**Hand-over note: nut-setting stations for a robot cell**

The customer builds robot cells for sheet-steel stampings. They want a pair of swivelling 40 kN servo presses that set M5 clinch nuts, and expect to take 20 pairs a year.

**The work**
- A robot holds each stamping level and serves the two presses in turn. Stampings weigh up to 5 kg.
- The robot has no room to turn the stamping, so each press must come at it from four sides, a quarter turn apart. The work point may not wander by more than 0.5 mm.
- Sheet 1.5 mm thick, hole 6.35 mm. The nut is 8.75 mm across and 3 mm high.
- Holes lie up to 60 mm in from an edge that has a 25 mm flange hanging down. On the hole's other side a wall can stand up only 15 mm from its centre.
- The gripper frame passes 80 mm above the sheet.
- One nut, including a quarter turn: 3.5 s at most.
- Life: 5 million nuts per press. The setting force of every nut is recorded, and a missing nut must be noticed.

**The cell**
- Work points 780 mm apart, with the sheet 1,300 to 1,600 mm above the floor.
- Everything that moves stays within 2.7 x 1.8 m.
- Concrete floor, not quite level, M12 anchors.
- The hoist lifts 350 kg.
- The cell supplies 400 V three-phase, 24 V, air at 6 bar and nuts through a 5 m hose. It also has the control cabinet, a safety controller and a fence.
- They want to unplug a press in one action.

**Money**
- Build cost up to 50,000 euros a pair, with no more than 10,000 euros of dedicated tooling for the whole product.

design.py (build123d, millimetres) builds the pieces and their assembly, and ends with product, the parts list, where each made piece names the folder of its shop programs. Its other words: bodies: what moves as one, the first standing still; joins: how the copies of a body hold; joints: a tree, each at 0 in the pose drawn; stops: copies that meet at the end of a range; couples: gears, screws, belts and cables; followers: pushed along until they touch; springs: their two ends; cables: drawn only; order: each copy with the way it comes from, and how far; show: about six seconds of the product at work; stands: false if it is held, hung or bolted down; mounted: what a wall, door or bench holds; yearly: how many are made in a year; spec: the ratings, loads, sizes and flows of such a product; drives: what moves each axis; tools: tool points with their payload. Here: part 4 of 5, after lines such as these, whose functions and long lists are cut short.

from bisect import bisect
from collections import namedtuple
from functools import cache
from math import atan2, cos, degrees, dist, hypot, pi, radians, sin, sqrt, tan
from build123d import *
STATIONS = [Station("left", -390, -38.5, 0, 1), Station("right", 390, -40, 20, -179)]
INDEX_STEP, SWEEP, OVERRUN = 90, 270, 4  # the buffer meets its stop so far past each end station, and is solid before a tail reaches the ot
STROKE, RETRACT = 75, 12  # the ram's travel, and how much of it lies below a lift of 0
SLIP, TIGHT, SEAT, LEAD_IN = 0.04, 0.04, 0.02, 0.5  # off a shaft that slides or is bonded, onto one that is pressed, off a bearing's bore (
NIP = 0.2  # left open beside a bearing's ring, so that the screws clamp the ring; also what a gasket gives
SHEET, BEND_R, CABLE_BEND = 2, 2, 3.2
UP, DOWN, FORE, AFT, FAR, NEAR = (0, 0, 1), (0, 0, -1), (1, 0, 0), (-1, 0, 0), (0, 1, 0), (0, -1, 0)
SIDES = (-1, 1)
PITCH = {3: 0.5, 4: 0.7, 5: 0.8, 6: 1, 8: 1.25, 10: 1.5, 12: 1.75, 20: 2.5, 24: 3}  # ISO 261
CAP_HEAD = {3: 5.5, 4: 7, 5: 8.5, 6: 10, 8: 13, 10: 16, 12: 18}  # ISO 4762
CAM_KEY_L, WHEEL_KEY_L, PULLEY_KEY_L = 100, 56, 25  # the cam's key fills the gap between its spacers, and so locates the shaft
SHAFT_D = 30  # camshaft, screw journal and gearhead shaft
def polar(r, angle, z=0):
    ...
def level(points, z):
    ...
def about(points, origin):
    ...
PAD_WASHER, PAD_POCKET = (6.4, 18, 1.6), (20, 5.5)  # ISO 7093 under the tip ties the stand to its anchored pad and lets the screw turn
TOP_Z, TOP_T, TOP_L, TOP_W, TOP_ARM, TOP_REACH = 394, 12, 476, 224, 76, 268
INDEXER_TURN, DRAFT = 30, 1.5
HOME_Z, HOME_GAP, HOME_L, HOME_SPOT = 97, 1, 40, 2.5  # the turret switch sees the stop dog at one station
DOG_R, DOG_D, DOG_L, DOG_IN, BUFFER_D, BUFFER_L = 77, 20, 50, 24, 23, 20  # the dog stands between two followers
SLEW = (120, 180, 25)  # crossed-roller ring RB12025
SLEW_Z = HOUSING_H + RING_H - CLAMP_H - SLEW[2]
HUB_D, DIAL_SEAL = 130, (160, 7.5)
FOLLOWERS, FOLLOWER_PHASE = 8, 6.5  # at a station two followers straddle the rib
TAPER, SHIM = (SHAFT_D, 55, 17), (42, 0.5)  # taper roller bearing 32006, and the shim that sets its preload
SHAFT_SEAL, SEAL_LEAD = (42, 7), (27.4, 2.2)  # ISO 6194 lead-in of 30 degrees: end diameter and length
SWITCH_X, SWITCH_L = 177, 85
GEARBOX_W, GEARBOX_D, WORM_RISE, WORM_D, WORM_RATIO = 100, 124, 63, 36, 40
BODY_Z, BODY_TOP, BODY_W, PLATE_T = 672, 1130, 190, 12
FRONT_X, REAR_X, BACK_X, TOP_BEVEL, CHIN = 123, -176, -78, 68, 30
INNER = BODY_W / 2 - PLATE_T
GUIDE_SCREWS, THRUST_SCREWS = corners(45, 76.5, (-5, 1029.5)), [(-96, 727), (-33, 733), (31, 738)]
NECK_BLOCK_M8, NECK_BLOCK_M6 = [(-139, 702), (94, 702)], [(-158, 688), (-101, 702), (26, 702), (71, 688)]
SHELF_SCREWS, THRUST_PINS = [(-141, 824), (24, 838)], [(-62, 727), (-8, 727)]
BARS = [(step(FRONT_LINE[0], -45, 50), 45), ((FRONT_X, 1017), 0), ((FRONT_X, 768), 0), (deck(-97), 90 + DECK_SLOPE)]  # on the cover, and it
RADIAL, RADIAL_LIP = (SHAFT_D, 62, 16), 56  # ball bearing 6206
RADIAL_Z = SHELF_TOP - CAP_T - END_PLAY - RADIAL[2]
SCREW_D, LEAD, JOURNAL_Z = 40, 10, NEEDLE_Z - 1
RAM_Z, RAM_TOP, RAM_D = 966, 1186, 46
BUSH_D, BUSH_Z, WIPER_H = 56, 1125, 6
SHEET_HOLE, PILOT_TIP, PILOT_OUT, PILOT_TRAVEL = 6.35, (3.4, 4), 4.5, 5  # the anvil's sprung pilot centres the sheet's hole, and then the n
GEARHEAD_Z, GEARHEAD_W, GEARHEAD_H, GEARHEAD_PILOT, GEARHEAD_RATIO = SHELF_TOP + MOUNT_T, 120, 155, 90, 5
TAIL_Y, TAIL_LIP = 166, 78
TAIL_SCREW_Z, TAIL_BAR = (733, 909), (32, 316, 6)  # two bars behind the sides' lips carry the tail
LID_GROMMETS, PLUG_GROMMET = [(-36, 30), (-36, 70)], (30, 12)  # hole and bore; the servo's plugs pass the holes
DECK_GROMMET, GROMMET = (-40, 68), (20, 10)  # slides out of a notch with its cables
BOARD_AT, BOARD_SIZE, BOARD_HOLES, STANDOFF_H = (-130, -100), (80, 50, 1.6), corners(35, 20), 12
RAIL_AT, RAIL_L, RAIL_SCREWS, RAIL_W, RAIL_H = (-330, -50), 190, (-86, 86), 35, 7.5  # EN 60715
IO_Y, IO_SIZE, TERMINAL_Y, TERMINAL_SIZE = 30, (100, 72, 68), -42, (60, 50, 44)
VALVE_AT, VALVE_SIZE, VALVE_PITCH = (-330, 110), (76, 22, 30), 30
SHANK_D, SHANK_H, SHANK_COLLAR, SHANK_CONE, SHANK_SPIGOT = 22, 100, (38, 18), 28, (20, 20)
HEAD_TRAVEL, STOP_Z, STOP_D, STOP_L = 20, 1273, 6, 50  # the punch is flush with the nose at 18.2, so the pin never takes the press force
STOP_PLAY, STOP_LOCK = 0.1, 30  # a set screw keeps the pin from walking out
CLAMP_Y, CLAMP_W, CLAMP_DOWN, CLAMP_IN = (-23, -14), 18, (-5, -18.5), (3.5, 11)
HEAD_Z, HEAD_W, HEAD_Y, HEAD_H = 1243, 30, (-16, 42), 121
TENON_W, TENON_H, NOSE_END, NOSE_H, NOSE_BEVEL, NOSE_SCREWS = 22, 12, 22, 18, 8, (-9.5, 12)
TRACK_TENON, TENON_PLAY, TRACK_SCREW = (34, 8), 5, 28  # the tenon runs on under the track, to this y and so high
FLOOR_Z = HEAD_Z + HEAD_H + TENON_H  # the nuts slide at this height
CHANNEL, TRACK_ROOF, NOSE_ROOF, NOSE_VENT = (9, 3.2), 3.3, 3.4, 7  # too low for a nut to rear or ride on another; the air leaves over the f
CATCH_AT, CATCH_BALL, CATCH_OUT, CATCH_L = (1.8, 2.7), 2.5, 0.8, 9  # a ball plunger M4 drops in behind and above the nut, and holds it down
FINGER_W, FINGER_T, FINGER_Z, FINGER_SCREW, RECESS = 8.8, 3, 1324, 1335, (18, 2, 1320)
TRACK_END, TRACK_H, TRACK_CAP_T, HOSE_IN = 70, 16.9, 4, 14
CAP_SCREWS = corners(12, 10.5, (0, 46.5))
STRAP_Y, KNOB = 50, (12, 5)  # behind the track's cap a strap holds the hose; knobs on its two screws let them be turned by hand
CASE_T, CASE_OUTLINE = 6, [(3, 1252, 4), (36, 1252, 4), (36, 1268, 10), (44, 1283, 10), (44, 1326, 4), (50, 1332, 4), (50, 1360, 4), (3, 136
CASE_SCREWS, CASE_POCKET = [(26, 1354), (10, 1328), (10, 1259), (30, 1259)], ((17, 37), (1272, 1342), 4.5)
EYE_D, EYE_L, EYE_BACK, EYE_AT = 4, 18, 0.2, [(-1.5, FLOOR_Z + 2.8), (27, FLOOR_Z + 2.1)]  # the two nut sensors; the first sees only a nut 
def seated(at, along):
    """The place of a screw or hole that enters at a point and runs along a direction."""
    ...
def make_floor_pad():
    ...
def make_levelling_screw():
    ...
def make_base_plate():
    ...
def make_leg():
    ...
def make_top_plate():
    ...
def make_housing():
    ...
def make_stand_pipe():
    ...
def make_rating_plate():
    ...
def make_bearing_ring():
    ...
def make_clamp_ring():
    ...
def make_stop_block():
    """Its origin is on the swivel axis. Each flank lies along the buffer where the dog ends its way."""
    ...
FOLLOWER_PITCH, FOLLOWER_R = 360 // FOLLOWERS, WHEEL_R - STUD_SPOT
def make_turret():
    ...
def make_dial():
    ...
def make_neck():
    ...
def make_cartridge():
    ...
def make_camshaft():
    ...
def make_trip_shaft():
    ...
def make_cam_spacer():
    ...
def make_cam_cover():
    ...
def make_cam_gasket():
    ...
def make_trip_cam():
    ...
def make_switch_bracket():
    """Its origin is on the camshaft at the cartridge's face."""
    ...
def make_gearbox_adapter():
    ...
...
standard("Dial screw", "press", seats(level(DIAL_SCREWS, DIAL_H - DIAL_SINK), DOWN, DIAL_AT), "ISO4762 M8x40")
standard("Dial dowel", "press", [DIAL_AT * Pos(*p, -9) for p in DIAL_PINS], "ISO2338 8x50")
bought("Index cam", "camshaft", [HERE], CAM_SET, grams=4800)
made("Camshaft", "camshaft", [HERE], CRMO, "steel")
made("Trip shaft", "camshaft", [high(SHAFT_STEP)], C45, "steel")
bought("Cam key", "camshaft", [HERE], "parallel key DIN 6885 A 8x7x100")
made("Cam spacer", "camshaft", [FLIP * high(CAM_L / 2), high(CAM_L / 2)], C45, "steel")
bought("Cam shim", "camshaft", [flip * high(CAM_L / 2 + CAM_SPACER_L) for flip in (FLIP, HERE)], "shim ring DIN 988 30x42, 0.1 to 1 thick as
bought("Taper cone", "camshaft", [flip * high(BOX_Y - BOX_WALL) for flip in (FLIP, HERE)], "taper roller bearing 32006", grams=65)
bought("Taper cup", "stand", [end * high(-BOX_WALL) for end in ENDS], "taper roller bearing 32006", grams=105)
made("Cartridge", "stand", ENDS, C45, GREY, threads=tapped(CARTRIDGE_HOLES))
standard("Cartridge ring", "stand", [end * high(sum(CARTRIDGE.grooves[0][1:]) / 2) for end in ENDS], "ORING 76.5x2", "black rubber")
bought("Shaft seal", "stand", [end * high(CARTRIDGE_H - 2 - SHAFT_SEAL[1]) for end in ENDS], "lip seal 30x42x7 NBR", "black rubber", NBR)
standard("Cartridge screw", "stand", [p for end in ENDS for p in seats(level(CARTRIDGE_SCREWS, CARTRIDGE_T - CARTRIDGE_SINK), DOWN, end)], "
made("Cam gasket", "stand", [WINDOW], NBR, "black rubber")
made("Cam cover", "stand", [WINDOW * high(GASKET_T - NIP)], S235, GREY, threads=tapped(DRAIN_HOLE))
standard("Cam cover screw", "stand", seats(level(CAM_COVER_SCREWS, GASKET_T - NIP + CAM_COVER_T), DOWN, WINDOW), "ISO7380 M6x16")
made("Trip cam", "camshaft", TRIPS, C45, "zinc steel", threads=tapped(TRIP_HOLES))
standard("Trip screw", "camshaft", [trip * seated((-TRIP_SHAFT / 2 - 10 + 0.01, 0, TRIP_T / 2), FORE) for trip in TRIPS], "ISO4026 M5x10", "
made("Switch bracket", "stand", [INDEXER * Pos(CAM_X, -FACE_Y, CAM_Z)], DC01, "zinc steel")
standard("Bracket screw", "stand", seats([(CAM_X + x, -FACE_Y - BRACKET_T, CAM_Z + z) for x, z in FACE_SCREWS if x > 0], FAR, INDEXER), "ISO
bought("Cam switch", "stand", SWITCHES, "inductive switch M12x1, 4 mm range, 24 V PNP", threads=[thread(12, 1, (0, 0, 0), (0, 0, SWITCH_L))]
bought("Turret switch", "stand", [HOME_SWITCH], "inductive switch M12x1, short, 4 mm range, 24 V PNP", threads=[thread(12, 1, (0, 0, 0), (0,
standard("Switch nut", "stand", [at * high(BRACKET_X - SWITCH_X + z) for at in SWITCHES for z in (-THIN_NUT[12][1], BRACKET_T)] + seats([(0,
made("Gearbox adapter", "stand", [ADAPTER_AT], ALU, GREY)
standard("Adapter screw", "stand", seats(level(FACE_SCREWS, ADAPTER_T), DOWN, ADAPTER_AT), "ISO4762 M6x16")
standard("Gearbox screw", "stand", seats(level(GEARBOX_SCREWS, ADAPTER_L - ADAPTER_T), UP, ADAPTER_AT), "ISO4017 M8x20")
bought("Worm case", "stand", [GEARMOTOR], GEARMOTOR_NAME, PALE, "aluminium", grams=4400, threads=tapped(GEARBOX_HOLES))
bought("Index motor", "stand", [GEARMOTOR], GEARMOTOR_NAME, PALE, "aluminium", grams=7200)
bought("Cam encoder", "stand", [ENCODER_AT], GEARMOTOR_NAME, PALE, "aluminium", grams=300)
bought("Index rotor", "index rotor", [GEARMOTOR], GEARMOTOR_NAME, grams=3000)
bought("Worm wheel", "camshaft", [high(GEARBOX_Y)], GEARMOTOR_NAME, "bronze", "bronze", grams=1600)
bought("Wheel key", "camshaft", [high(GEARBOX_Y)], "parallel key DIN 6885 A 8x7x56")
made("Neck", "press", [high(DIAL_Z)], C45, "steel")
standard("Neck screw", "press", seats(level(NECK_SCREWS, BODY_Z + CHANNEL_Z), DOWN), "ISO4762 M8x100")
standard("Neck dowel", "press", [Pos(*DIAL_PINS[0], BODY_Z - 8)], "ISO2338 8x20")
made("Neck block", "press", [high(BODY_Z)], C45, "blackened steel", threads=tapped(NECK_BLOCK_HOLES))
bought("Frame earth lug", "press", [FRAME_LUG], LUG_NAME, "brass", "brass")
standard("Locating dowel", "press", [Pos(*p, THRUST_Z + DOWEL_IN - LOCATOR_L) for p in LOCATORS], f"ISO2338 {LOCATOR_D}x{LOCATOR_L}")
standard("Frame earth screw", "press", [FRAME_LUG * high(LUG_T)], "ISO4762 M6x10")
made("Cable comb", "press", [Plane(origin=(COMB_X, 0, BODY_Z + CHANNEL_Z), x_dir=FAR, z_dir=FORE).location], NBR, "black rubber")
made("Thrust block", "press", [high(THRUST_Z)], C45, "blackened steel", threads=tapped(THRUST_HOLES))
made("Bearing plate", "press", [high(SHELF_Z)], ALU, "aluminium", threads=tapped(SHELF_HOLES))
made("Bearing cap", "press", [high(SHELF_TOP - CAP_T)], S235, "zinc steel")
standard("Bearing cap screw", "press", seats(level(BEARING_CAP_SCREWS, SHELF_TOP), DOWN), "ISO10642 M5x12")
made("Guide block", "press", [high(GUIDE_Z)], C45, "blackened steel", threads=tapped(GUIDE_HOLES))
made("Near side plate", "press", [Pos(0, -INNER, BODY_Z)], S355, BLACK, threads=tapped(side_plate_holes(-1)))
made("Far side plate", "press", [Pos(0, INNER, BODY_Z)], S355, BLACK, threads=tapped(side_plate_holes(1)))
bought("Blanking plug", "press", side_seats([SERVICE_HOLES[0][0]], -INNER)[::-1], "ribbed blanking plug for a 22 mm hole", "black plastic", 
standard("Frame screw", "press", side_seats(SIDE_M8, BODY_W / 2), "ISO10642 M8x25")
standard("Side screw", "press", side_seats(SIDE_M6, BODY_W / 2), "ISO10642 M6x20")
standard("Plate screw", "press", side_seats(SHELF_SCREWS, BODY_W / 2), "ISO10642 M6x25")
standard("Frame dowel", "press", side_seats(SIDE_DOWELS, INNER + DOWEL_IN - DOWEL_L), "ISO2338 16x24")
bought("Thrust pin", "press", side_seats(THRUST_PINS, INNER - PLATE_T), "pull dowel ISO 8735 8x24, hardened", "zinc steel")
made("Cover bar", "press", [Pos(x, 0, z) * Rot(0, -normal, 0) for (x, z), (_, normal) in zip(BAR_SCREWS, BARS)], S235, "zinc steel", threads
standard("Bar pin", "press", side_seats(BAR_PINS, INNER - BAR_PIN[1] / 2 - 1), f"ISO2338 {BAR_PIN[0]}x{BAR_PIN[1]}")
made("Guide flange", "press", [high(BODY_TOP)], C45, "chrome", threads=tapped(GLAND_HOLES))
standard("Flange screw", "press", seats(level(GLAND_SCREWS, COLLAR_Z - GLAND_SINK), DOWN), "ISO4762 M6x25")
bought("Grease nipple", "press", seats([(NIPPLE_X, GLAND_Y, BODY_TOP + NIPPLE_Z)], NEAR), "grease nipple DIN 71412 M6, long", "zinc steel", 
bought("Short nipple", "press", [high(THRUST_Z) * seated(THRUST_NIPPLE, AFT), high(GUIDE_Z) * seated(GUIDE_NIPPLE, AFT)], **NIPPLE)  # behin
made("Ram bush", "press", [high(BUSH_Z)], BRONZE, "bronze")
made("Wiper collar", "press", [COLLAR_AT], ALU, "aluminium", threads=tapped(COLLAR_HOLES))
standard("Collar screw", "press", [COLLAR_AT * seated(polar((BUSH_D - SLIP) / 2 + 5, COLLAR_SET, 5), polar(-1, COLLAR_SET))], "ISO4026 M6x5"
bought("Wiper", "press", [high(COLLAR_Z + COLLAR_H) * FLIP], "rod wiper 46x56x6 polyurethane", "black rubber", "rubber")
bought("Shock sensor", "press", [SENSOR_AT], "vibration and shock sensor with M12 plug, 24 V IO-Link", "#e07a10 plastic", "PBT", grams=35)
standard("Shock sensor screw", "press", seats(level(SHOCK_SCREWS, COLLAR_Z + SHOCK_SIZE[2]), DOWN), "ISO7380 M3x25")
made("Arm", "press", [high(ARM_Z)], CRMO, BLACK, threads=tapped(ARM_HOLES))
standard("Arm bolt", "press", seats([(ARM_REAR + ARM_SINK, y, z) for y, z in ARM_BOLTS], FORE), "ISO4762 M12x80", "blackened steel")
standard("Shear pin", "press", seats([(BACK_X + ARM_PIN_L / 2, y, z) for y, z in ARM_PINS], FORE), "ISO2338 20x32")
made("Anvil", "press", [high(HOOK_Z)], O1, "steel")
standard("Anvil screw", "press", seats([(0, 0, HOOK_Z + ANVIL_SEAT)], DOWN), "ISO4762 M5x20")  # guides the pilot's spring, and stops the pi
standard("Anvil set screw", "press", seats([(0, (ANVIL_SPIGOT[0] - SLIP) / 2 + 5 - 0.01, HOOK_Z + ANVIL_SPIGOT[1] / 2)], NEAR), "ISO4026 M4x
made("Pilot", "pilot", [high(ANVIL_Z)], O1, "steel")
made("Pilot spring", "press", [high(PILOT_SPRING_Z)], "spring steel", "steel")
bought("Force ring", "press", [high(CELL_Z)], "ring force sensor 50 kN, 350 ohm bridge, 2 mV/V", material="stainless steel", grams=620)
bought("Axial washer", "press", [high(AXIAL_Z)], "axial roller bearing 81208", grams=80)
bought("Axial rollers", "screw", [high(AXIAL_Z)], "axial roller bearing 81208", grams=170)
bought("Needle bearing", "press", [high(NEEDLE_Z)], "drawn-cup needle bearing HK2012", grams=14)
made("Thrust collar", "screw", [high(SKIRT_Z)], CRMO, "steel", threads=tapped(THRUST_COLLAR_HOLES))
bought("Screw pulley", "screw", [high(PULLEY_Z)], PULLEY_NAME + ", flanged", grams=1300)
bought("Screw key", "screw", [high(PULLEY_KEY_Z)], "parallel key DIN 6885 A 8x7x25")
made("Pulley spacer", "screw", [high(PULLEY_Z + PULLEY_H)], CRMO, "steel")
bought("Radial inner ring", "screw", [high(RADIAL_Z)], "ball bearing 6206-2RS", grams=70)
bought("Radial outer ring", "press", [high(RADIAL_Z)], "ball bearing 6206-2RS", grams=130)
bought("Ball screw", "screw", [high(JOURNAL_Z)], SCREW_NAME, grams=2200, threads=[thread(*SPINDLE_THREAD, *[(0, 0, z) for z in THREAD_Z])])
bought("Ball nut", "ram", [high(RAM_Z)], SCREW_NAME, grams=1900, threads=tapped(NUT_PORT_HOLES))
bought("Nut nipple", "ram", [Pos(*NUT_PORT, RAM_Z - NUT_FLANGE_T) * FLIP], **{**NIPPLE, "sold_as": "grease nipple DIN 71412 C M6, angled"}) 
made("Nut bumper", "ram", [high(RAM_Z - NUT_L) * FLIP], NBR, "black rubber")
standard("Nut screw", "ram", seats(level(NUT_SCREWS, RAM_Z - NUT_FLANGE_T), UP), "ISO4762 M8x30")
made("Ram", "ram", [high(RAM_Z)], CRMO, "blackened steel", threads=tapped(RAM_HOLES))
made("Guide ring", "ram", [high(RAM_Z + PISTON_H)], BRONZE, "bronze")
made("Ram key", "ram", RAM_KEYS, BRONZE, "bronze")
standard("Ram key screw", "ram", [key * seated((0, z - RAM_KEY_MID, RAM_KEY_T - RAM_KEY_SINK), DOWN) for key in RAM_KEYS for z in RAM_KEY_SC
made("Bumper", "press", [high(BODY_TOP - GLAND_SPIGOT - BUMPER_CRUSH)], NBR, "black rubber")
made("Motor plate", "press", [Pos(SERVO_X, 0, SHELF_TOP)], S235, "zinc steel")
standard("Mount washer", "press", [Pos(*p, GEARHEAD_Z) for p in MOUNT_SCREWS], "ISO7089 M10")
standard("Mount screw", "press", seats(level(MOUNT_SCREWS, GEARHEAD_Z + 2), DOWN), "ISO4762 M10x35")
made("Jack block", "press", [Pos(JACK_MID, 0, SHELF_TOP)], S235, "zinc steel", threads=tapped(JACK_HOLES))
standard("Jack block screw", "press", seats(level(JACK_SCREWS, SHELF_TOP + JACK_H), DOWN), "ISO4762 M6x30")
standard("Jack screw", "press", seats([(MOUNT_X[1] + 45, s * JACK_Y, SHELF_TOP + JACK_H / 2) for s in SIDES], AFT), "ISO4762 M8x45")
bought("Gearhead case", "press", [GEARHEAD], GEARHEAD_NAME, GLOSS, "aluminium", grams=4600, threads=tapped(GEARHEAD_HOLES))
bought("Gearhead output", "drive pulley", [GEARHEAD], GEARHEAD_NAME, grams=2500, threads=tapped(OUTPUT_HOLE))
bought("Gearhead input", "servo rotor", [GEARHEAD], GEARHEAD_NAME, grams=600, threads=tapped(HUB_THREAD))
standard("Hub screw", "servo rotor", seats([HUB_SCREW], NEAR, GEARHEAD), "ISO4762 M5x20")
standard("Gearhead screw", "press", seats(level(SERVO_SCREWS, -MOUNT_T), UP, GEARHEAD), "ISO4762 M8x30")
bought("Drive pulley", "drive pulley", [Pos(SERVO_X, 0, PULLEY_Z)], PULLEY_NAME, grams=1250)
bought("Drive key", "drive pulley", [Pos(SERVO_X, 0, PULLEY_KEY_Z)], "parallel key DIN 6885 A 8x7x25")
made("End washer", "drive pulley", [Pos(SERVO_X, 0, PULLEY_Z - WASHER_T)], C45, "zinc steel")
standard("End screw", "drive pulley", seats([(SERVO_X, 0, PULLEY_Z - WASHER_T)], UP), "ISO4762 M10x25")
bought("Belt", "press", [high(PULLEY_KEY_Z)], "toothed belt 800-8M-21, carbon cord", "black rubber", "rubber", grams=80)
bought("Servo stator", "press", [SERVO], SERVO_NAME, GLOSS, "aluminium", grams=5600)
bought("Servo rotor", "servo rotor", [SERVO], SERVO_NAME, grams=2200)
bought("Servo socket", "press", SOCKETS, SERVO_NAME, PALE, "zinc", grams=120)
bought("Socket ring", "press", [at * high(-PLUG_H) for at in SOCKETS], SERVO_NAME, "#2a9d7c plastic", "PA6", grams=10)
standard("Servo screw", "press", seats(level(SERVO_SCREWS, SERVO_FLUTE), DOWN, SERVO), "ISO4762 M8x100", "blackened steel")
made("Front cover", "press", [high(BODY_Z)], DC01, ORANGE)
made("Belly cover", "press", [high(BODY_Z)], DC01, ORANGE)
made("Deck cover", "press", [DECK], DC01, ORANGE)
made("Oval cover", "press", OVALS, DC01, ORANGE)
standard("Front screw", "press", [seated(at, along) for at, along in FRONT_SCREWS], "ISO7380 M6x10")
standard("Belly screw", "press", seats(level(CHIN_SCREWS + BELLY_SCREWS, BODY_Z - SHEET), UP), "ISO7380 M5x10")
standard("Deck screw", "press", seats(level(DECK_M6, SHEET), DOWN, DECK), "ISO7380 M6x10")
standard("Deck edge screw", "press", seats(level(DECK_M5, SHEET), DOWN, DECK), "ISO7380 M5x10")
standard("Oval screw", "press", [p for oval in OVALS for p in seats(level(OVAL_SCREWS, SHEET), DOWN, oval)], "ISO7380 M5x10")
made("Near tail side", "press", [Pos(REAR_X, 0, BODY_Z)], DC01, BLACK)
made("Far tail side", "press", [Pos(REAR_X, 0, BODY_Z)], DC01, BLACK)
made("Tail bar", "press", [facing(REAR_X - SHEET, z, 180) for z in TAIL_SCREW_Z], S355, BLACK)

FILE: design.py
standard("Tail screw", "press", seats([(REAR_X - SHEET - TAIL_BAR[2], s * (INNER + PLATE_T / 2), z) for s in SIDES for z in TAIL_SCREW_Z], FORE), "ISO4762 M5x16")
made("Tail pan", "press", [PAN], DC01, ORANGE)
made("Tail lid", "press", [LID], DC01, ORANGE)
standard("Pan nut", "press", side_seats(PAN_POINTS, 2 * SHEET - TAIL_Y), "CLINCH M4")
standard("Lid nut", "press", side_seats(LID_POINTS, 2 * SHEET - TAIL_Y), "CLINCH M4")
standard("Pan screw", "press", side_seats(PAN_POINTS, TAIL_Y), "ISO7380 M4x6", "blackened steel")
standard("Lid screw", "press", side_seats(LID_POINTS, TAIL_Y), "ISO7380 M4x6", "blackened steel")
bought("Plug grommet", "press", [LID * Pos(*p) for p in LID_GROMMETS], "split cable grommet 30 x 12 for 2 mm sheet", "black rubber", "rubber")
bought("Grommet", "press", [DECK * Pos(*DECK_GROMMET)], "split cable grommet 20 x 10 for 2 mm sheet", "black rubber", "rubber")
standard("Rail standoff", "press", [PAN * Pos(*p, -SHEET) for p in RAIL_POINTS + VALVE_POINTS], "STANDOFF M4x12")
standard("Standoff", "press", [PAN * Pos(*p, -SHEET) for p in STANDOFFS], "STANDOFF M3x12")
made("Amplifier board", "press", [PAN * Pos(*BOARD_AT, STANDOFF_H - SHEET)], "FR4", "#1d6b3a plastic")
standard("Board screw", "press", seats(level(STANDOFFS, STANDOFF_H - SHEET + BOARD_SIZE[2]), DOWN, PAN), "ISO7380 M3x8")
bought("Rail", "press", [RAIL_TOP * Pos(*RAIL_AT)], "top-hat rail 35 x 7.5 x 190", "zinc steel")
standard("Rail screw", "press", seats(level(RAIL_POINTS, 1), DOWN, RAIL_TOP), "ISO7380 M4x6")
bought("Remote IO", "press", [RAIL_TOP * Pos(RAIL_AT[0], RAIL_AT[1] + IO_Y)], "fieldbus I/O 24 V 3 W with rail clip: 8 inputs, 4 outputs of 0.5 A, analogue input, IO-Link port", "light grey plastic", "PC", grams=260)
bought("Terminals", "press", [RAIL_TOP * Pos(RAIL_AT[0], RAIL_AT[1] + TERMINAL_Y)], "fused terminal block 24 V 2 A with earth and rail clip", "grey plastic", "PA6", grams=120)
bought("Blow valve", "press", [RAIL_TOP * Pos(*VALVE_AT)], "3/2 solenoid valve 24 V 2 W, 8 bar, with regulator set to 1.5 bar", "aluminium", "aluminium", grams=130)
standard("Valve screw", "press", seats(level(VALVE_POINTS, VALVE_SIZE[2]), DOWN, RAIL_TOP), "ISO4762 M4x35")

made("Shank", "ram", [high(RAM_TOP)], CRMO, BRIGHT, threads=tapped(SHANK_HOLES))
made("Key block", "ram", [high(RAM_TOP)], C45, "chrome")
standard("Key block screw", "ram", seats([(CLAMP_IN[0], CLAMP_Y[0] + CLAMP_SINK, RAM_TOP + CLAMP_IN[1])], FAR), "ISO4762 M4x12")
standard("Shank screw", "ram", seats([(*CLAMP_DOWN, RAM_TOP + SHANK_COLLAR[1])], DOWN), "ISO7380 M4x25")
made("Punch", "ram", [high(RAM_TOP + SHANK_H)], O1, "steel")
made("Head spring", "ram", [high(SPRING_Z)], "spring steel", "steel")
made("Head body", "head", [high(HEAD_Z)], C45, BRIGHT, threads=tapped(HEAD_HOLES))
bought("Stop pin", "head", seats([(0, HEAD_Y[1] - 2 - STOP_L, STOP_Z)], NEAR), "pull dowel ISO 8735 6x50, hardened")  # drawn out, it frees head, spring and punch
standard("Stop pin screw", "head", seats([(-STOP_D / 2 - 10 + 0.01, STOP_LOCK, STOP_Z)], FORE), "ISO4026 M4x10")
made("Nose", "head", [high(FLOOR_Z)], CRMO, BRIGHT, threads=tapped(NOSE_HOLES))
standard("Nose screw", "head", [seated((s * HEAD_W / 2, y, FLOOR_Z - TENON_H / 2), (-s, 0, 0)) for s in SIDES for y in NOSE_SCREWS], "ISO7380 M4x10")
PLUNGER_NAME = "ball plunger M4x9, light spring, 2 to 5 N"
bought("Ball plunger", "head", [CATCH], PLUNGER_NAME, material="stainless steel", threads=[thread(4, PITCH[4], (0, 0, 0), (0, 0, CATCH_L))])
bought("Plunger ball", "catch", [CATCH], PLUNGER_NAME, material="stainless steel")
made("Stop finger", "head", [Pos(0, HEAD_Y[0] + RECESS[1], FINGER_SCREW)], CRMO, BRIGHT)
standard("Finger screw", "head", seats([(0, HEAD_Y[0] + RECESS[1] - FINGER_T, FINGER_SCREW)], FAR), "ISO7380 M3x6")
made("Nut track", "head", [TRACK], C45, BRIGHT, threads=tapped(TRACK_HOLES))
standard("Track screw", "head", [seated((s * HEAD_W / 2, TRACK_SCREW, HEAD_Z + HEAD_H + TRACK_TENON[1] / 2), (-s, 0, 0)) for s in SIDES], "ISO4762 M4x12")
made("Track cap", "head", [TRACK * high(TRACK_H)], C45, BRIGHT)
made("Hose strap", "head", [TRACK * high(TRACK_H)], C45, BRIGHT)
standard("Cap screw", "head", seats(level(CAP_SCREWS, TRACK_H + TRACK_CAP_T), DOWN, TRACK), "ISO4762 M3x8")
bought("Strap knob", "head", seats(level(CAP_SCREWS[1::2], TRACK_H + TRACK_CAP_T), DOWN, TRACK), "knurled press-on knob 12 x 5 for a cap screw M3", "black plastic", "PA6")
bought("Feed hose", "head", [high(FLOOR_Z + CHANNEL[1] / 2)], "profile feed hose 12 x 6.6 with ferrule, for clinch nuts PEM S-M5-1", "white plastic", "TPU")
bought("Air fitting", "head", [BLOW_AT], "push-in fitting M5 for 4 mm tube", BRIGHT, "brass", threads=[thread(5, PITCH[5], (0, 0, 0), (0, 0, -4))])
bought("Nut sensor", "head", EYES, "inductive switch M4x0.5, 1 mm range, 24 V PNP", "steel", "stainless steel", grams=2, threads=[thread(EYE_D, 0.5, (0, 0, 0), (0, 0, EYE_L))])
standard("Sensor nut", "head", seats([(-HEAD_W / 2, y, z) for y, z in EYE_AT], FORE), "ISO4035 M4x0.5")
made("Sensor case", "head", [CASE], ALU, "aluminium")
bought("Junction box", "head", [CASE * high(CASE_T - CASE_POCKET[2])], "flat junction box for two sensors, 24 V", "black plastic", "PBT", grams=20)
made("Case cover", "head", [CASE * high(CASE_T)], DC01, "#2b2b2d paint")
standard("Case screw", "head", seats(level(about(CASE_SCREWS, CASE_ORIGIN), CASE_T + SHEET), DOWN, CASE), "ISO7380 M4x12")


def past_station(station):
    return (station.swivel - station.middle + SWEEP / 2) % INDEX_STEP


def frame(station, body):
    stand = Pos(station.x, 0, 0)
    if body == "camshaft":
        return stand * CAM_AXIS * turned_z(bisect(range(36000), past_station(station), key=lambda k: cam_law(k / 100)) / 100)
    if body in ("stand", "index rotor"):
        return stand
    if body == "turret":  # it takes the dial either way round, and so gives the left or the right station its range
        return stand * turned_z(station.swivel + STATIONS[0].middle - station.middle)
    return stand * turned_z(station.swivel) * high(station.lift if body in ("ram", "head", "catch") else 0)

def places(name):
    return [frame(station, PIECES[name].body) * place for station in STATIONS for place in PIECES[name].places]


def copies(name, shape=None):
    shape = make_fastener(PIECES[name].entry["bought"]) if shape is None else shape
    return [place * shape for place in places(name)]


if __name__ == "__main__":
    pulley_key, nipple = make_key(PULLEY_KEY_L), make_short_nipple()
    assembly = Compound(children=[
        *copies("Floor pad", make_floor_pad()),  # Floor pad
        *copies("Levelling screw", make_levelling_screw()),  # Levelling screw
        *copies("Pad washer", ring_of(*PAD_WASHER)),  # Pad washer
        *copies("Pad screw"),  # Pad screw
        *copies("Base plate", make_base_plate()),  # Base plate
        *copies("Leg", make_leg()),  # Leg
        *copies("Top plate", make_top_plate()),  # Top plate
        *copies("Supply connector", make_inlet()),  # Supply connector
        *copies("Connector screw"),  # Connector screw
        *copies("Stand earth lug", make_earth_lug()),  # Stand earth lug
        *copies("Stand earth screw"),  # Stand earth screw
        *copies("Housing", make_housing()),  # Housing
        *copies("Back foot screw"),  # Back foot screw
        *copies("Foot screw"),  # Foot screw
        *copies("Foot dowel"),  # Foot dowel
        *copies("Stand pipe", make_stand_pipe()),  # Stand pipe
        *copies("Sight glass", make_sight_glass()),  # Sight glass
        *copies("Oil plug", make_fastener("ISO4026 M20x10")),  # Oil plug
        *copies("Filler plug", make_fastener("ISO4026 M12x8")),  # Filler plug
        *copies("Rating plate", make_rating_plate()),  # Rating plate
        *copies("Bearing ring", make_bearing_ring()),  # Bearing ring
        *copies("Ring seal", make_o_ring(223, 3)),  # Ring seal
        *copies("Ring screw"),  # Ring screw
        *copies("Ring dowel"),  # Ring dowel
        *copies("Ring nipple", nipple),  # Ring nipple
        *copies("Stop block", make_stop_block()),  # Stop block
        *copies("Stop block screw"),  # Stop block screw
        *copies("Stop block dowel"),  # Stop block dowel
        *copies("Slewing outer ring", make_slewing_ring()),  # Slewing outer ring
        *copies("Slewing inner ring", make_inner_ring(SLEW)),  # Slewing inner ring
        *copies("Clamp ring", make_clamp_ring()),  # Clamp ring
        *copies("Clamp screw"),  # Clamp screw
        *copies("Dial seal", make_lip_seal(HUB_D, *DIAL_SEAL)),  # Dial seal
        *copies("Turret", make_turret()),  # Turret
        *copies("Cam follower", make_follower()),  # Cam follower
        *copies("Stop dog"),  # Stop dog
        *copies("Buffer", ring_of(DOG_D, BUFFER_D, BUFFER_L)),  # Buffer
        *copies("Dial", make_dial()),  # Dial
        *copies("Dial screw"),  # Dial screw
        *copies("Dial dowel"),  # Dial dowel
        *copies("Index cam", make_index_cam()),  # Index cam
        *copies("Camshaft", make_camshaft()),  # Camshaft
        *copies("Trip shaft", make_trip_shaft()),  # Trip shaft
        *copies("Cam key", make_key(CAM_KEY_L)),  # Cam key
        *copies("Cam spacer", make_cam_spacer()),  # Cam spacer
        *copies("Cam shim", ring_of(SHAFT_D + SLIP, *SHIM)),  # Cam shim
        *copies("Taper cone", make_inner_ring(TAPER)),  # Taper cone
        *copies("Taper cup", make_outer_ring(TAPER)),  # Taper cup
        *copies("Cartridge", make_cartridge()),  # Cartridge
        *copies("Cartridge ring", make_o_ring(76.5, 2)),  # Cartridge ring
        *copies("Shaft seal", make_lip_seal(SHAFT_D, *SHAFT_SEAL)),  # Shaft seal
        *copies("Cartridge screw"),  # Cartridge screw
        *copies("Cam gasket", make_cam_gasket()),  # Cam gasket
        *copies("Cam cover", make_cam_cover()),  # Cam cover
        *copies("Cam cover screw"),  # Cam cover screw
        *copies("Trip cam", make_trip_cam()),  # Trip cam
        *copies("Trip screw"),  # Trip screw
        *copies("Switch bracket", make_switch_bracket()),  # Switch bracket
        *copies("Bracket screw"),  # Bracket screw
        *copies("Cam switch", make_proximity_switch(12, SWITCH_L)),  # Cam switch
        *copies("Turret switch", make_proximity_switch(12, HOME_L)),  # Turret switch
        *copies("Switch nut"),  # Switch nut
        *copies("Gearbox adapter", make_gearbox_adapter()),  # Gearbox adapter
        *copies("Adapter screw"),  # Adapter screw
        *copies("Gearbox screw"),  # Gearbox screw
        *copies("Worm case", make_worm_case()),  # Worm case
        *copies("Index motor", make_index_motor()),  # Index motor
        *copies("Cam encoder", make_cam_encoder()),  # Cam encoder
        *copies("Index rotor", make_index_rotor()),  # Index rotor
        *copies("Worm wheel", make_worm_wheel()),  # Worm wheel
        *copies("Wheel key", make_key(WHEEL_KEY_L)),  # Wheel key
        *copies("Neck", make_neck()),  # Neck
        *copies("Neck screw"),  # Neck screw
        *copies("Neck dowel"),  # Neck dowel
        *copies("Neck block", make_neck_block()),  # Neck block
        *copies("Frame earth lug", make_earth_lug()),  # Frame earth lug
        *copies("Locating dowel"),  # Locating dowel
        *copies("Frame earth screw"),  # Frame earth screw
        *copies("Cable comb", make_cable_comb()),  # Cable comb
        *copies("Thrust block", make_thrust_block()),  # Thrust block
        *copies("Bearing plate", make_bearing_plate()),  # Bearing plate
        *copies("Bearing cap", make_bearing_cap()),  # Bearing cap
        *copies("Bearing cap screw"),  # Bearing cap screw
        *copies("Guide block", make_guide_block()),  # Guide block
        *copies("Near side plate", make_near_side_plate()),  # Near side plate
        *copies("Far side plate", make_far_side_plate()),  # Far side plate
        *copies("Blanking plug", make_blanking_plug()),  # Blanking plug
        *copies("Frame screw"),  # Frame screw
        *copies("Side screw"),  # Side screw
        *copies("Plate screw"),  # Plate screw
        *copies("Frame dowel"),  # Frame dowel
        *copies("Thrust pin", make_pull_dowel(8, 2 * PLATE_T)),  # Thrust pin
        *copies("Cover bar", make_cover_bar()),  # Cover bar
        *copies("Bar pin"),  # Bar pin
        *copies("Guide flange", make_guide_flange()),  # Guide flange
        *copies("Flange screw"),  # Flange screw
        *copies("Grease nipple", make_grease_nipple()),  # Grease nipple
        *copies("Short nipple", nipple),  # Short nipple
        *copies("Ram bush", make_ram_bush()),  # Ram bush
        *copies("Wiper collar", make_wiper_collar()),  # Wiper collar
        *copies("Collar screw"),  # Collar screw
        *copies("Wiper", make_lip_seal(RAM_D - SLIP, BUSH_D, WIPER_H)),  # Wiper
        *copies("Shock sensor", make_shock_sensor()),  # Shock sensor
        *copies("Shock sensor screw"),  # Shock sensor screw
        *copies("Arm", make_arm()),  # Arm
        *copies("Arm bolt"),  # Arm bolt
        *copies("Shear pin"),  # Shear pin
        *copies("Anvil", make_anvil()),  # Anvil
        *copies("Anvil screw"),  # Anvil screw
        *copies("Anvil set screw"),  # Anvil set screw
        *copies("Pilot", make_pilot()),  # Pilot
        *copies("Pilot spring", make_pilot_spring()),  # Pilot spring
        *copies("Force ring", make_force_ring()),  # Force ring
        *copies("Axial washer", make_axial_washer()),  # Axial washer
        *copies("Axial rollers", make_axial_rollers()),  # Axial rollers
        *copies("Needle bearing", make_needle_bearing()),  # Needle bearing
        *copies("Thrust collar", make_thrust_collar()),  # Thrust collar
        *copies("Screw pulley", make_pulley(True)),  # Screw pulley
        *copies("Screw key", pulley_key),  # Screw key
        *copies("Pulley spacer", make_pulley_spacer()),  # Pulley spacer
        *copies("Radial inner ring", make_inner_ring(RADIAL)),  # Radial inner ring
        *copies("Radial outer ring", make_outer_ring(RADIAL)),  # Radial outer ring
        *copies("Ball screw", make_ball_screw()),  # Ball screw
        *copies("Ball nut", make_ball_nut()),  # Ball nut
        *copies("Nut nipple", make_angled_nipple()),  # Nut nipple
        *copies("Nut bumper", make_nut_bumper()),  # Nut bumper
        *copies("Nut screw"),  # Nut screw
        *copies("Ram", make_ram()),  # Ram
        *copies("Guide ring", make_guide_ring()),  # Guide ring
        *copies("Ram key", make_ram_key()),  # Ram key
        *copies("Ram key screw"),  # Ram key screw
        *copies("Bumper", make_bumper()),  # Bumper
        *copies("Motor plate", make_motor_plate()),  # Motor plate
        *copies("Mount washer"),  # Mount washer
        *copies("Mount screw"),  # Mount screw
        *copies("Jack block", make_jack_block()),  # Jack block
        *copies("Jack block screw"),  # Jack block screw
        *copies("Jack screw"),  # Jack screw
        *copies("Gearhead case", make_gearhead_case()),  # Gearhead case
        *copies("Gearhead output", make_gearhead_output()),  # Gearhead output
        *copies("Gearhead input", make_gearhead_input()),  # Gearhead input
        *copies("Hub screw"),  # Hub screw
        *copies("Gearhead screw"),  # Gearhead screw
        *copies("Drive pulley", make_pulley(False)),  # Drive pulley
        *copies("Drive key", pulley_key),  # Drive key
        *copies("End washer", make_end_washer()),  # End washer
        *copies("End screw"),  # End screw
        *copies("Belt", make_belt()),  # Belt
        *copies("Servo stator", make_servo_stator()),  # Servo stator
        *copies("Servo rotor", make_servo_rotor()),  # Servo rotor
        *copies("Servo socket", make_servo_socket()),  # Servo socket
        *copies("Socket ring", make_socket_ring()),  # Socket ring
        *copies("Servo screw"),  # Servo screw
        *copies("Front cover", make_front_cover()),  # Front cover
        *copies("Belly cover", make_belly_cover()),  # Belly cover
        *copies("Deck cover", make_deck_cover()),  # Deck cover

        *copies("Oval cover", make_oval_cover()),  # Oval cover
        *copies("Front screw"),  # Front screw
        *copies("Belly screw"),  # Belly screw
        *copies("Deck screw"),  # Deck screw
        *copies("Deck edge screw"),  # Deck edge screw
        *copies("Oval screw"),  # Oval screw
        *copies("Near tail side", make_near_tail_side()),  # Near tail side
        *copies("Far tail side", make_far_tail_side()),  # Far tail side
        *copies("Tail bar", make_tail_bar()),  # Tail bar
        *copies("Tail screw"),  # Tail screw
        *copies("Tail pan", make_tail_pan()),  # Tail pan
        *copies("Tail lid", make_tail_lid()),  # Tail lid
        *copies("Pan nut"),  # Pan nut
        *copies("Lid nut"),  # Lid nut
        *copies("Pan screw"),  # Pan screw
        *copies("Lid screw"),  # Lid screw
        *copies("Plug grommet", make_grommet(*PLUG_GROMMET)),  # Plug grommet
        *copies("Grommet", make_grommet(*GROMMET)),  # Grommet
        *copies("Rail standoff"),  # Rail standoff
        *copies("Standoff"),  # Standoff
        *copies("Amplifier board", make_amplifier_board()),  # Amplifier board
        *copies("Board screw"),  # Board screw
        *copies("Rail", make_rail()),  # Rail
        *copies("Rail screw"),  # Rail screw
        *copies("Remote IO", make_rail_module(IO_SIZE)),  # Remote IO
        *copies("Terminals", make_rail_module(TERMINAL_SIZE)),  # Terminals
        *copies("Blow valve", make_valve()),  # Blow valve
        *copies("Valve screw"),  # Valve screw
        *copies("Shank", make_shank()),  # Shank
        *copies("Key block", make_key_block()),  # Key block
        *copies("Key block screw"),  # Key block screw
        *copies("Shank screw"),  # Shank screw
        *copies("Punch", make_punch()),  # Punch
        *copies("Head spring", make_head_spring()),  # Head spring
        *copies("Head body", make_head_body()),  # Head body
        *copies("Stop pin", make_pull_dowel(STOP_D, STOP_L)),  # Stop pin
        *copies("Stop pin screw"),  # Stop pin screw
        *copies("Nose", make_nose()),  # Nose
        *copies("Nose screw"),  # Nose screw
        *copies("Ball plunger", make_ball_plunger()),  # Ball plunger
        *copies("Plunger ball", make_plunger_ball()),  # Plunger ball
        *copies("Stop finger", make_stop_finger()),  # Stop finger
        *copies("Finger screw"),  # Finger screw
        *copies("Nut track", make_nut_track()),  # Nut track
        *copies("Track screw"),  # Track screw
        *copies("Track cap", make_track_cap()),  # Track cap
        *copies("Hose strap", make_hose_strap()),  # Hose strap
        *copies("Cap screw"),  # Cap screw
        *copies("Strap knob", ring_of(CAP_HEAD[3], *KNOB, NIP)),  # Strap knob
        *copies("Feed hose", make_feed_hose()),  # Feed hose
        *copies("Air fitting", make_air_fitting()),  # Air fitting
        *copies("Nut sensor", make_proximity_switch(EYE_D, EYE_L)),  # Nut sensor
        *copies("Sensor nut"),  # Sensor nut
        *copies("Sensor case", make_sensor_case()),  # Sensor case
        *copies("Junction box", make_junction_box()),  # Junction box
        *copies("Case cover", make_case_cover()),  # Case cover
        *copies("Case screw"),  # Case screw
    ])


# ================================================================ the product
def of(station, *names):
    """One station's copies of these pieces; "Name-2" picks the second that the station has."""
    found = []
    for name, _, pick in (name.partition("-") for name in names):
        count = len(PIECES[name].places)
        found += [f"{name}-{STATIONS.index(station) * count + int(n)}" for n in pick or range(1, count + 1)]
    return found


def place_of(copy):
    name, _, n = copy.partition("-")
    return places(name)[int(n) - 1]


def point(place, at=(0, 0, 0)):
    return [round(v, 3) for v in (place * Pos(*at)).position]


def way(place, along=UP):
    return [round(v, 5) for v in (place * Pos(*along)).position - place.position]


def bodies(station):
    links = {}
    for name, piece in PIECES.items():
        links.setdefault(named(station, "press" if piece.body == "turret" else piece.body), []).extend(of(station, name))
    return {link: members for link, members in links.items() if link != "stands"}


def named(station, name):
    return "stands" if name == "stand" else f"{station.side} {name}"


JOINS = {
    "weld": [("Leg", "Base plate"), ("Leg", "Top plate"), ("Tail bar", "Near tail side"), ("Tail bar", "Far tail side")],  # MIG fillets
    "rests": [("Levelling screw", "Floor pad")],
    # Retaining compound holds bush and guide ring, where a press fit would take up their running clearance, and keeps the cones from creeping on their h6 seats.
    "glue": [("Rating plate", "Housing"), ("Cable comb", "Neck block"), ("Nut bumper", "Ball nut"), ("Bumper", "Guide flange"), ("Ram bush", "Guide flange"), ("Guide ring", "Ram"),
             ("Taper cone", "Camshaft"), ("Buffer", "Stop dog")],
    "clamp": [("Remote IO", "Rail"), ("Terminals", "Rail"), ("Servo rotor", "Gearhead input")],
    # Dowels (m6), seals, ribbed plugs, knobs and clinched parts bring their own oversize and are drawn at their nominal size
    "press": [("Foot dowel", "Housing"), ("Stand pipe", "Housing"), ("Ring dowel", "Housing"), ("Dial seal", "Clamp ring"), ("Dial dowel", "Turret"),
              ("Stop block dowel", "Bearing ring"), ("Stop dog", "Turret"), ("Locating dowel", "Neck block"), ("Needle bearing", "Thrust block"),
              *[(f"Bar pin-{n}{n + len(BARS)}", f"Cover bar-{n}") for n in range(1, len(BARS) + 1)],
              ("Trip shaft", "Camshaft"), ("Taper cup", "Cartridge"), ("Shaft seal", "Cartridge"),
              ("Neck dowel", "Neck"), ("Thrust pin", "Thrust block"), ("Shear pin", "Guide block"), ("Wiper", "Wiper collar"),
              ("Frame dowel-1256", "Guide block"), ("Frame dowel-37", "Thrust block"), ("Frame dowel-48", "Bearing plate"),
              ("Blanking plug-1", "Near side plate"), ("Blanking plug-2", "Far side plate"),
              ("Standoff", "Tail pan"), ("Rail standoff", "Tail pan"), ("Pan nut", "Tail pan"), ("Lid nut", "Tail lid"), ("Stop pin", "Head body"),
              ("Strap knob", "Cap screw-24")]}


def joins(station):
    return [[a, b, kind] for kind, pairs in JOINS.items() for first, second in pairs
            for a, b in zip(of(station, first), of(station, second) * len(of(station, first)))]


def swivel_range(station):
    """From buffer to buffer."""
    return [station.middle + s * (SWEEP / 2 + OVERRUN) - station.swivel for s in SIDES]


def joints(station):
    def joint(name, kind, on, moves, place, along=UP, **more):
        return {"name": named(station, name), "type": kind, "on": named(station, on), "moves": named(station, moves), "at": point(place), "axis": way(place, along), **more}

    press = frame(station, "press")
    # The tails' circles overlap, on both sides of the row. Each end station turns a tail between the stands: the first of the left with the last of the right, and the
    # last of the left with the first of the right. The safety controller reads both cam encoders, and lets a press go to one of these only while the other is a station or more from its own.
    interlock = {"after": {"right swivel": -INDEX_STEP}} if station.side == "left" else {}
    return [joint("swivel", "hinge", "stand", "press", press * high(TOP_Z + SLEW_Z + SLEW[2] / 2), range=swivel_range(station), **interlock),
            joint("cam", "hinge", "stand", "camshaft", frame(station, "camshaft")),
            joint("worm", "hinge", "stand", "index rotor", frame(station, "stand") * GEARMOTOR, FORE),
            joint("stroke", "slide", "press", "ram", press * high(RAM_Z), range=[-RETRACT - station.lift, STROKE - RETRACT - station.lift]),
            joint("spindle", "hinge", "press", "screw", press * high(RADIAL_Z)),
            joint("gearhead", "hinge", "press", "drive pulley", press * GEARHEAD),
            joint("servo", "hinge", "press", "servo rotor", press * SERVO),
            joint("stripper", "slide", "ram", "head", frame(station, "head") * high(HEAD_Z), range=[-HEAD_TRAVEL, 0]),
            joint("catch", "slide", "head", "catch", frame(station, "head") * CATCH, range=[0, CATCH_OUT]),
            joint("pilot", "slide", "press", "pilot", press * high(ANVIL_Z), range=[0, PILOT_TRAVEL])]


def couples(station):
    def couple(follows, drive, *between, **more):
        return {"follows": named(station, follows), "drive": named(station, drive), "between": of(station, *between), **more}

    # One turn of the camshaft is one station. The ratio is the mean over that turn; within it the turret follows cam_law, and rests through the dwell.
    meshed = round((INDEXER_TURN - FOLLOWER_PITCH / 2 + past_station(station) - FOLLOWER_PHASE - station.swivel - STATIONS[0].middle + station.middle) / FOLLOWER_PITCH) % FOLLOWERS + 1
    return [couple("cam", "swivel", "Index cam", f"Cam follower-{meshed}", ratio=360 / INDEX_STEP, unit=True),
            couple("worm", "cam", "Index rotor", "Worm wheel", ratio=WORM_RATIO, unit=True),
            couple("spindle", "stroke", "Ball screw", "Ball nut", ratio=-360 / LEAD, unit=True),
            couple("gearhead", "spindle", "Screw pulley", "Drive pulley", belt=of(station, "Belt")[0]),
            couple("servo", "gearhead", "Gearhead input", "Gearhead output", ratio=GEARHEAD_RATIO, unit=True)]


def drives(station):
    """The swivel's figures are means over a turn of the cam. The ram's peak is its drive's current limit: 40 kN take 16.2 of the servo's 21 N m."""
    return [{"joint": named(station, "swivel"), "by": of(station, "Index motor", "Index rotor"), "rated": 200, "peak": 300, "speed": 64, "brake": True},
            {"joint": named(station, "stroke"), "by": of(station, "Servo stator", "Servo rotor"), "rated": 17000, "peak": 43000, "speed": 125, "brake": True}]

def order(station):
    def put(name, along=UP, travel=60):
        """The copies of a piece, each from a direction of its own frame; those that come the same way go in together."""
        steps = {}
        for copy in of(station, name):
            steps.setdefault(tuple(way(place_of(copy), along)), []).append(copy)
        return [{"put": together, "from": list(side), "travel": travel} for side, together in steps.items()]

    def reach(name, within, *moves):
        """Copies that come along moves given in a frame of the station."""
        return [{"put": of(station, name), "path": [way(within, move) for move in moves]}]

    def screws(*names):
        return [step for name in names for step in put(name, UP, float(PIECES[name.partition("-")[0]].entry["bought"].split("x")[-1]) + 2)]

    def unit(names, along, travel):
        return [{"put": of(station, *names), "from": way(place_of(of(station, names[0])[0]), along), "travel": travel}]

    def group(name, steps, *moves):
        """Built aside, then brought in along moves that are given in the frame of its first piece."""
        first = place_of(next(step["put"][0] for step in steps if "put" in step))
        path = [[round(v * travel, 3) for v in way(first, along)] for along, travel in moves]
        comes = {"path": path} if len(moves) > 1 else {"from": way(first, moves[0][0]), "travel": moves[0][1]}
        return [{"group": named(station, name), "steps": steps}, {"put": ["@" + named(station, name)], **comes}]

    def cartridge(n):
        steps = [*put(f"Cartridge-{n}"), *put(f"Cartridge ring-{n}", DOWN, 25), *put(f"Shaft seal-{n}", UP, 15), *put(f"Taper cup-{n}", DOWN, 20)]
        steps[-1]["put"] += of(station, f"Taper cone-{n}")
        return [*put(f"Cam spacer-{n}", UP, 230), *put(f"Cam shim-{n}", UP, 210), *group(f"cartridge {n}", steps, (UP, 210))]

    def flank(side, *points):
        """The screws at these points of one side plate."""
        tables = {"Frame screw": SIDE_M8, "Side screw": SIDE_M6, "Plate screw": SHELF_SCREWS}
        chosen = [of(station, name)[table.index(p) + len(table) * (side > 0)] for name, table in tables.items() for p in points if p in table]
        return [{"put": chosen, "from": way(press, (0, side, 0)), "travel": 27}]

    indexer, press = frame(station, "stand") * INDEXER, frame(station, "press")
    rib = polar(12, past_station(station) - FOLLOWER_PITCH / 2)  # the cam comes in along the follower that lies deepest in it
    # The press is built and tried on the bench. Each block is dowelled and screwed to the near plate by itself; the belt and its pulley go in before the spindle.
    bench = [
        *put("Near side plate"), *put("Blanking plug-1", UP, 10),
        *group("thrust bed", [*put("Thrust block"), *put("Thrust pin", UP, 15), *put("Frame dowel-37", UP, 20), *put("Short nipple-1", UP, 10), *put("Needle bearing", UP, 30), *put("Force ring", UP, 20),
                              *unit(["Axial washer", "Axial rollers"], UP, 10), *put("Thrust collar", UP, 20)], (FAR, 20)), *flank(-1, *THRUST_SCREWS),
        *group("shelf", [*put("Bearing plate"), *put("Frame dowel-48", UP, 20), *put("Jack block"), *screws("Jack block screw")], (FAR, 20)), *flank(-1, *SHELF_SCREWS),
        *group("guide", [*put("Guide block"), *put("Frame dowel-1256", UP, 20), *put("Shear pin", UP, 20), *put("Short nipple-2", UP, 10)], (FAR, 20)), *flank(-1, *GUIDE_SCREWS),
        *[step for n, at in enumerate(BAR_SCREWS, 1) for step in (*group(f"bar {n}", [*put(f"Cover bar-{n}"), *put(f"Bar pin-{n}{n + len(BARS)}", UP, 10)], (FAR, 20)), *flank(-1, at))],
        *group("far flank", [*put("Far side plate"), *put("Blanking plug-2", UP, 10)], (FAR, 20)), *flank(1, *THRUST_SCREWS, *SHELF_SCREWS, *GUIDE_SCREWS, *BAR_SCREWS),
        *group("belt", [*put("Screw pulley"), {"put": of(station, "Belt"), "in_place": "wound"}], (AFT, 240)),
        *group("spindle", [*unit(["Ball screw", "Ball nut"], UP, 10), *put("Ram", UP, 80), *put("Guide ring", UP, 200), *put("Ram key", UP, 15), *screws("Ram key screw", "Nut screw"),
                           *put("Nut nipple", UP, 10), *put("Nut bumper", UP, 150), *unit(["Radial outer ring", "Radial inner ring"], DOWN, 125), *put("Pulley spacer", DOWN, 110),
                           *put("Screw key", FORE, 10)], (UP, BODY_TOP - JOURNAL_Z + 5)),
        *put("Bearing cap", FORE, 160), *screws("Bearing cap screw"),
        *group("gland", [*put("Guide flange"), *put("Ram bush", UP, 40), *put("Bumper", DOWN, 15), *put("Grease nipple", UP, 10)], (UP, 100)), *screws("Flange screw"),
        *put("Wiper collar", UP, 70), *screws("Collar screw"), *put("Wiper", DOWN, 60), *put("Shock sensor"), *screws("Shock sensor screw"),
        *group("hook", [*put("Arm"), *screws("Anvil screw"), *group("die", [*put("Anvil"), *put("Pilot", UP, 30), *put("Pilot spring", UP, 20)], (DOWN, 20)), *screws("Anvil set screw")], (AFT, 30)),
        *screws("Arm bolt"),
        *group("tail frame", [*put("Tail bar"), *put("Near tail side", NEAR, 100), *put("Far tail side", FAR, 100)], (UP, 140)), *screws("Tail screw"),
        *group("gear drive", [*unit(["Gearhead case", "Gearhead output", "Gearhead input"], UP, 10), *put("Motor plate", DOWN, 90), *screws("Gearhead screw"), *put("Drive key", FORE, 10)], (UP, 27), (AFT, 100)),
        *put("Drive pulley", DOWN, 40), *put("End washer", DOWN), *screws("End screw"), *put("Mount washer", UP, 650), *put("Mount screw", UP, 690), *put("Jack screw", UP, 240),
        *unit(["Servo stator", "Servo rotor", "Servo socket", "Socket ring"], UP, 50), *screws("Servo screw"), *put("Hub screw", UP, 80)]
    return [
        *group("pedestal", [*put("Base plate"), *put("Leg"), *put("Top plate"), *put("Levelling screw", UP, 60), *put("Floor pad", DOWN, 20), *put("Pad washer", UP, 10), *screws("Pad screw"),
                            *put("Supply connector", DOWN), *reach("Connector screw", indexer, (0, 0, -50), (0, 300, 0)),
                            *put("Stand earth lug", UP, 20), *reach("Stand earth screw", indexer, (0, 0, -50), (300, 0, 0))], (UP, 30)),
        *group("turret", [*put("Bearing ring"), *put("Ring seal", DOWN, 15), *put("Ring nipple", UP, 10), *unit(["Slewing outer ring", "Slewing inner ring"], UP, 40), *put("Clamp ring", UP, 15),
                          *screws("Clamp screw"), *put("Dial seal", UP, 10), *put("Stop block dowel", DOWN, 15), *put("Stop block", DOWN, 20), *screws("Stop block screw"),
                          *group("wheel", [*put("Turret"), *put("Cam follower", UP, 25), *put("Stop dog", UP, 25), *put("Buffer", UP, 26)], (DOWN, 90)),
                          *put("Dial dowel"), *put("Dial"), *screws("Dial screw")], (UP, 190))[:1],
        *group("gear case", [*put("Housing"), *put("Stand pipe", DOWN, 105), *put("Sight glass", UP, 15), *put("Oil plug", UP, 25), *put("Rating plate"), *put("Foot dowel", DOWN, 15)], (UP, 20)),
        *reach("Back foot screw", indexer, (0, 0, -60), (0, -450, 0)), *screws("Foot screw"), {"put": ["@" + named(station, "turret")], "from": list(UP), "travel": 190}, *put("Ring dowel"), *screws("Ring screw"),
        *reach("Index cam", indexer, rib, (110, 0, 0)), *group("camshaft", [*put("Camshaft"), *put("Trip shaft", DOWN, 30), *put("Cam key", FORE, 10)], (UP, 310)), *cartridge(1), *cartridge(2), *screws("Cartridge screw"),
        *put("Turret switch", UP, 40), *put("Switch nut-5", UP, 30), *put("Cam gasket"), *put("Cam cover"), *screws("Cam cover screw"), *put("Filler plug", UP, 15),
        *put("Gearbox adapter", UP, 170), *screws("Adapter screw"), *put("Wheel key", FORE, 10),
        *unit(["Worm case", "Index motor", "Index rotor", "Worm wheel", "Cam encoder"], FAR, 110), *[step for n, side in enumerate([(99, 0, 0), (0, 0, -25), (-10, 0, 25), (0, 0, 99)], 1) for step in reach(f"Gearbox screw-{n}", indexer, (0, -22, 0), side, (150, 0, 150 * (n > 2)))],
        *put("Switch bracket", NEAR), *screws("Bracket screw"), *put("Cam switch", UP, 30), *reach("Switch nut-13", indexer, (-22, 0, 0), (0, 0, 60)), *put("Switch nut-24", UP, 80),
        *put("Trip cam-1", DOWN, 80), *put("Trip cam-2", DOWN, 50), *screws("Trip screw"),
        *put("Neck"), *put("Neck dowel"), *put("Neck block"), *screws("Neck screw"), *put("Cable comb", FAR, 30), *put("Frame earth lug", UP, 30), *screws("Frame earth screw"),
        # Neck screws, comb and cables lie open from above until the press is lowered on; twelve side screws hold it there.
        *put("Locating dowel", UP, 15), *group("press", bench, (UP, 60)), *[step for s in SIDES for step in flank(s, *NECK_BLOCK_M8, *NECK_BLOCK_M6)],
        *put("Deck cover", NEAR, 200), *screws("Deck screw", "Deck edge screw"), *put("Grommet", UP, 10),
        *put("Belly cover", AFT, 50), *put("Front cover", FORE, 120), *screws("Front screw"), *reach("Belly screw-135", press, (0, 0, -15), (0, -200, 0)), *reach("Belly screw-246", press, (0, 0, -15), (0, 200, 0)), *put("Oval cover"), *screws("Oval screw"),
        *group("pan", [*put("Tail pan"), *put("Pan nut", UP, 10), *put("Standoff", DOWN, 15), *put("Rail standoff", DOWN, 15),
                       *put("Amplifier board"), *screws("Board screw"), *put("Rail"), *screws("Rail screw"),
                       *put("Terminals", NEAR, 90), *put("Remote IO", FAR, 110), *put("Blow valve"), *screws("Valve screw")], (AFT, 600)), *screws("Pan screw"),
        *group("lid", [*put("Tail lid"), *put("Lid nut", UP, 10), *put("Plug grommet", UP, 10)], (UP, 50), (AFT, 200)), *screws("Lid screw"),
        *group("feed head", [*put("Shank"), *put("Key block", NEAR, 10), *screws("Key block screw"), *put("Punch", UP, 10), *put("Head spring", UP, 90), *put("Head body", UP, 140),
                             *put("Stop pin", UP, 60), *screws("Stop pin screw"), *put("Nose", UP, 15), *screws("Nose screw"), *unit(["Ball plunger", "Plunger ball"], UP, 15),
                             *put("Stop finger", NEAR, 15), *screws("Finger screw"), *put("Nut track"), *screws("Track screw"), *put("Air fitting", UP, 10),
                             *put("Track cap"), *screws("Cap screw-13"), *put("Feed hose"), *put("Hose strap"), *screws("Cap screw-24"), *put("Strap knob", UP, 10), *put("Nut sensor", UP, 12), *put("Sensor nut", UP, 20),
                             *put("Sensor case"), *put("Junction box"), *put("Case cover"), *screws("Case screw")], (UP, SHANK_SPIGOT[1] + 1), (FORE, 100)), *screws("Shank screw")]
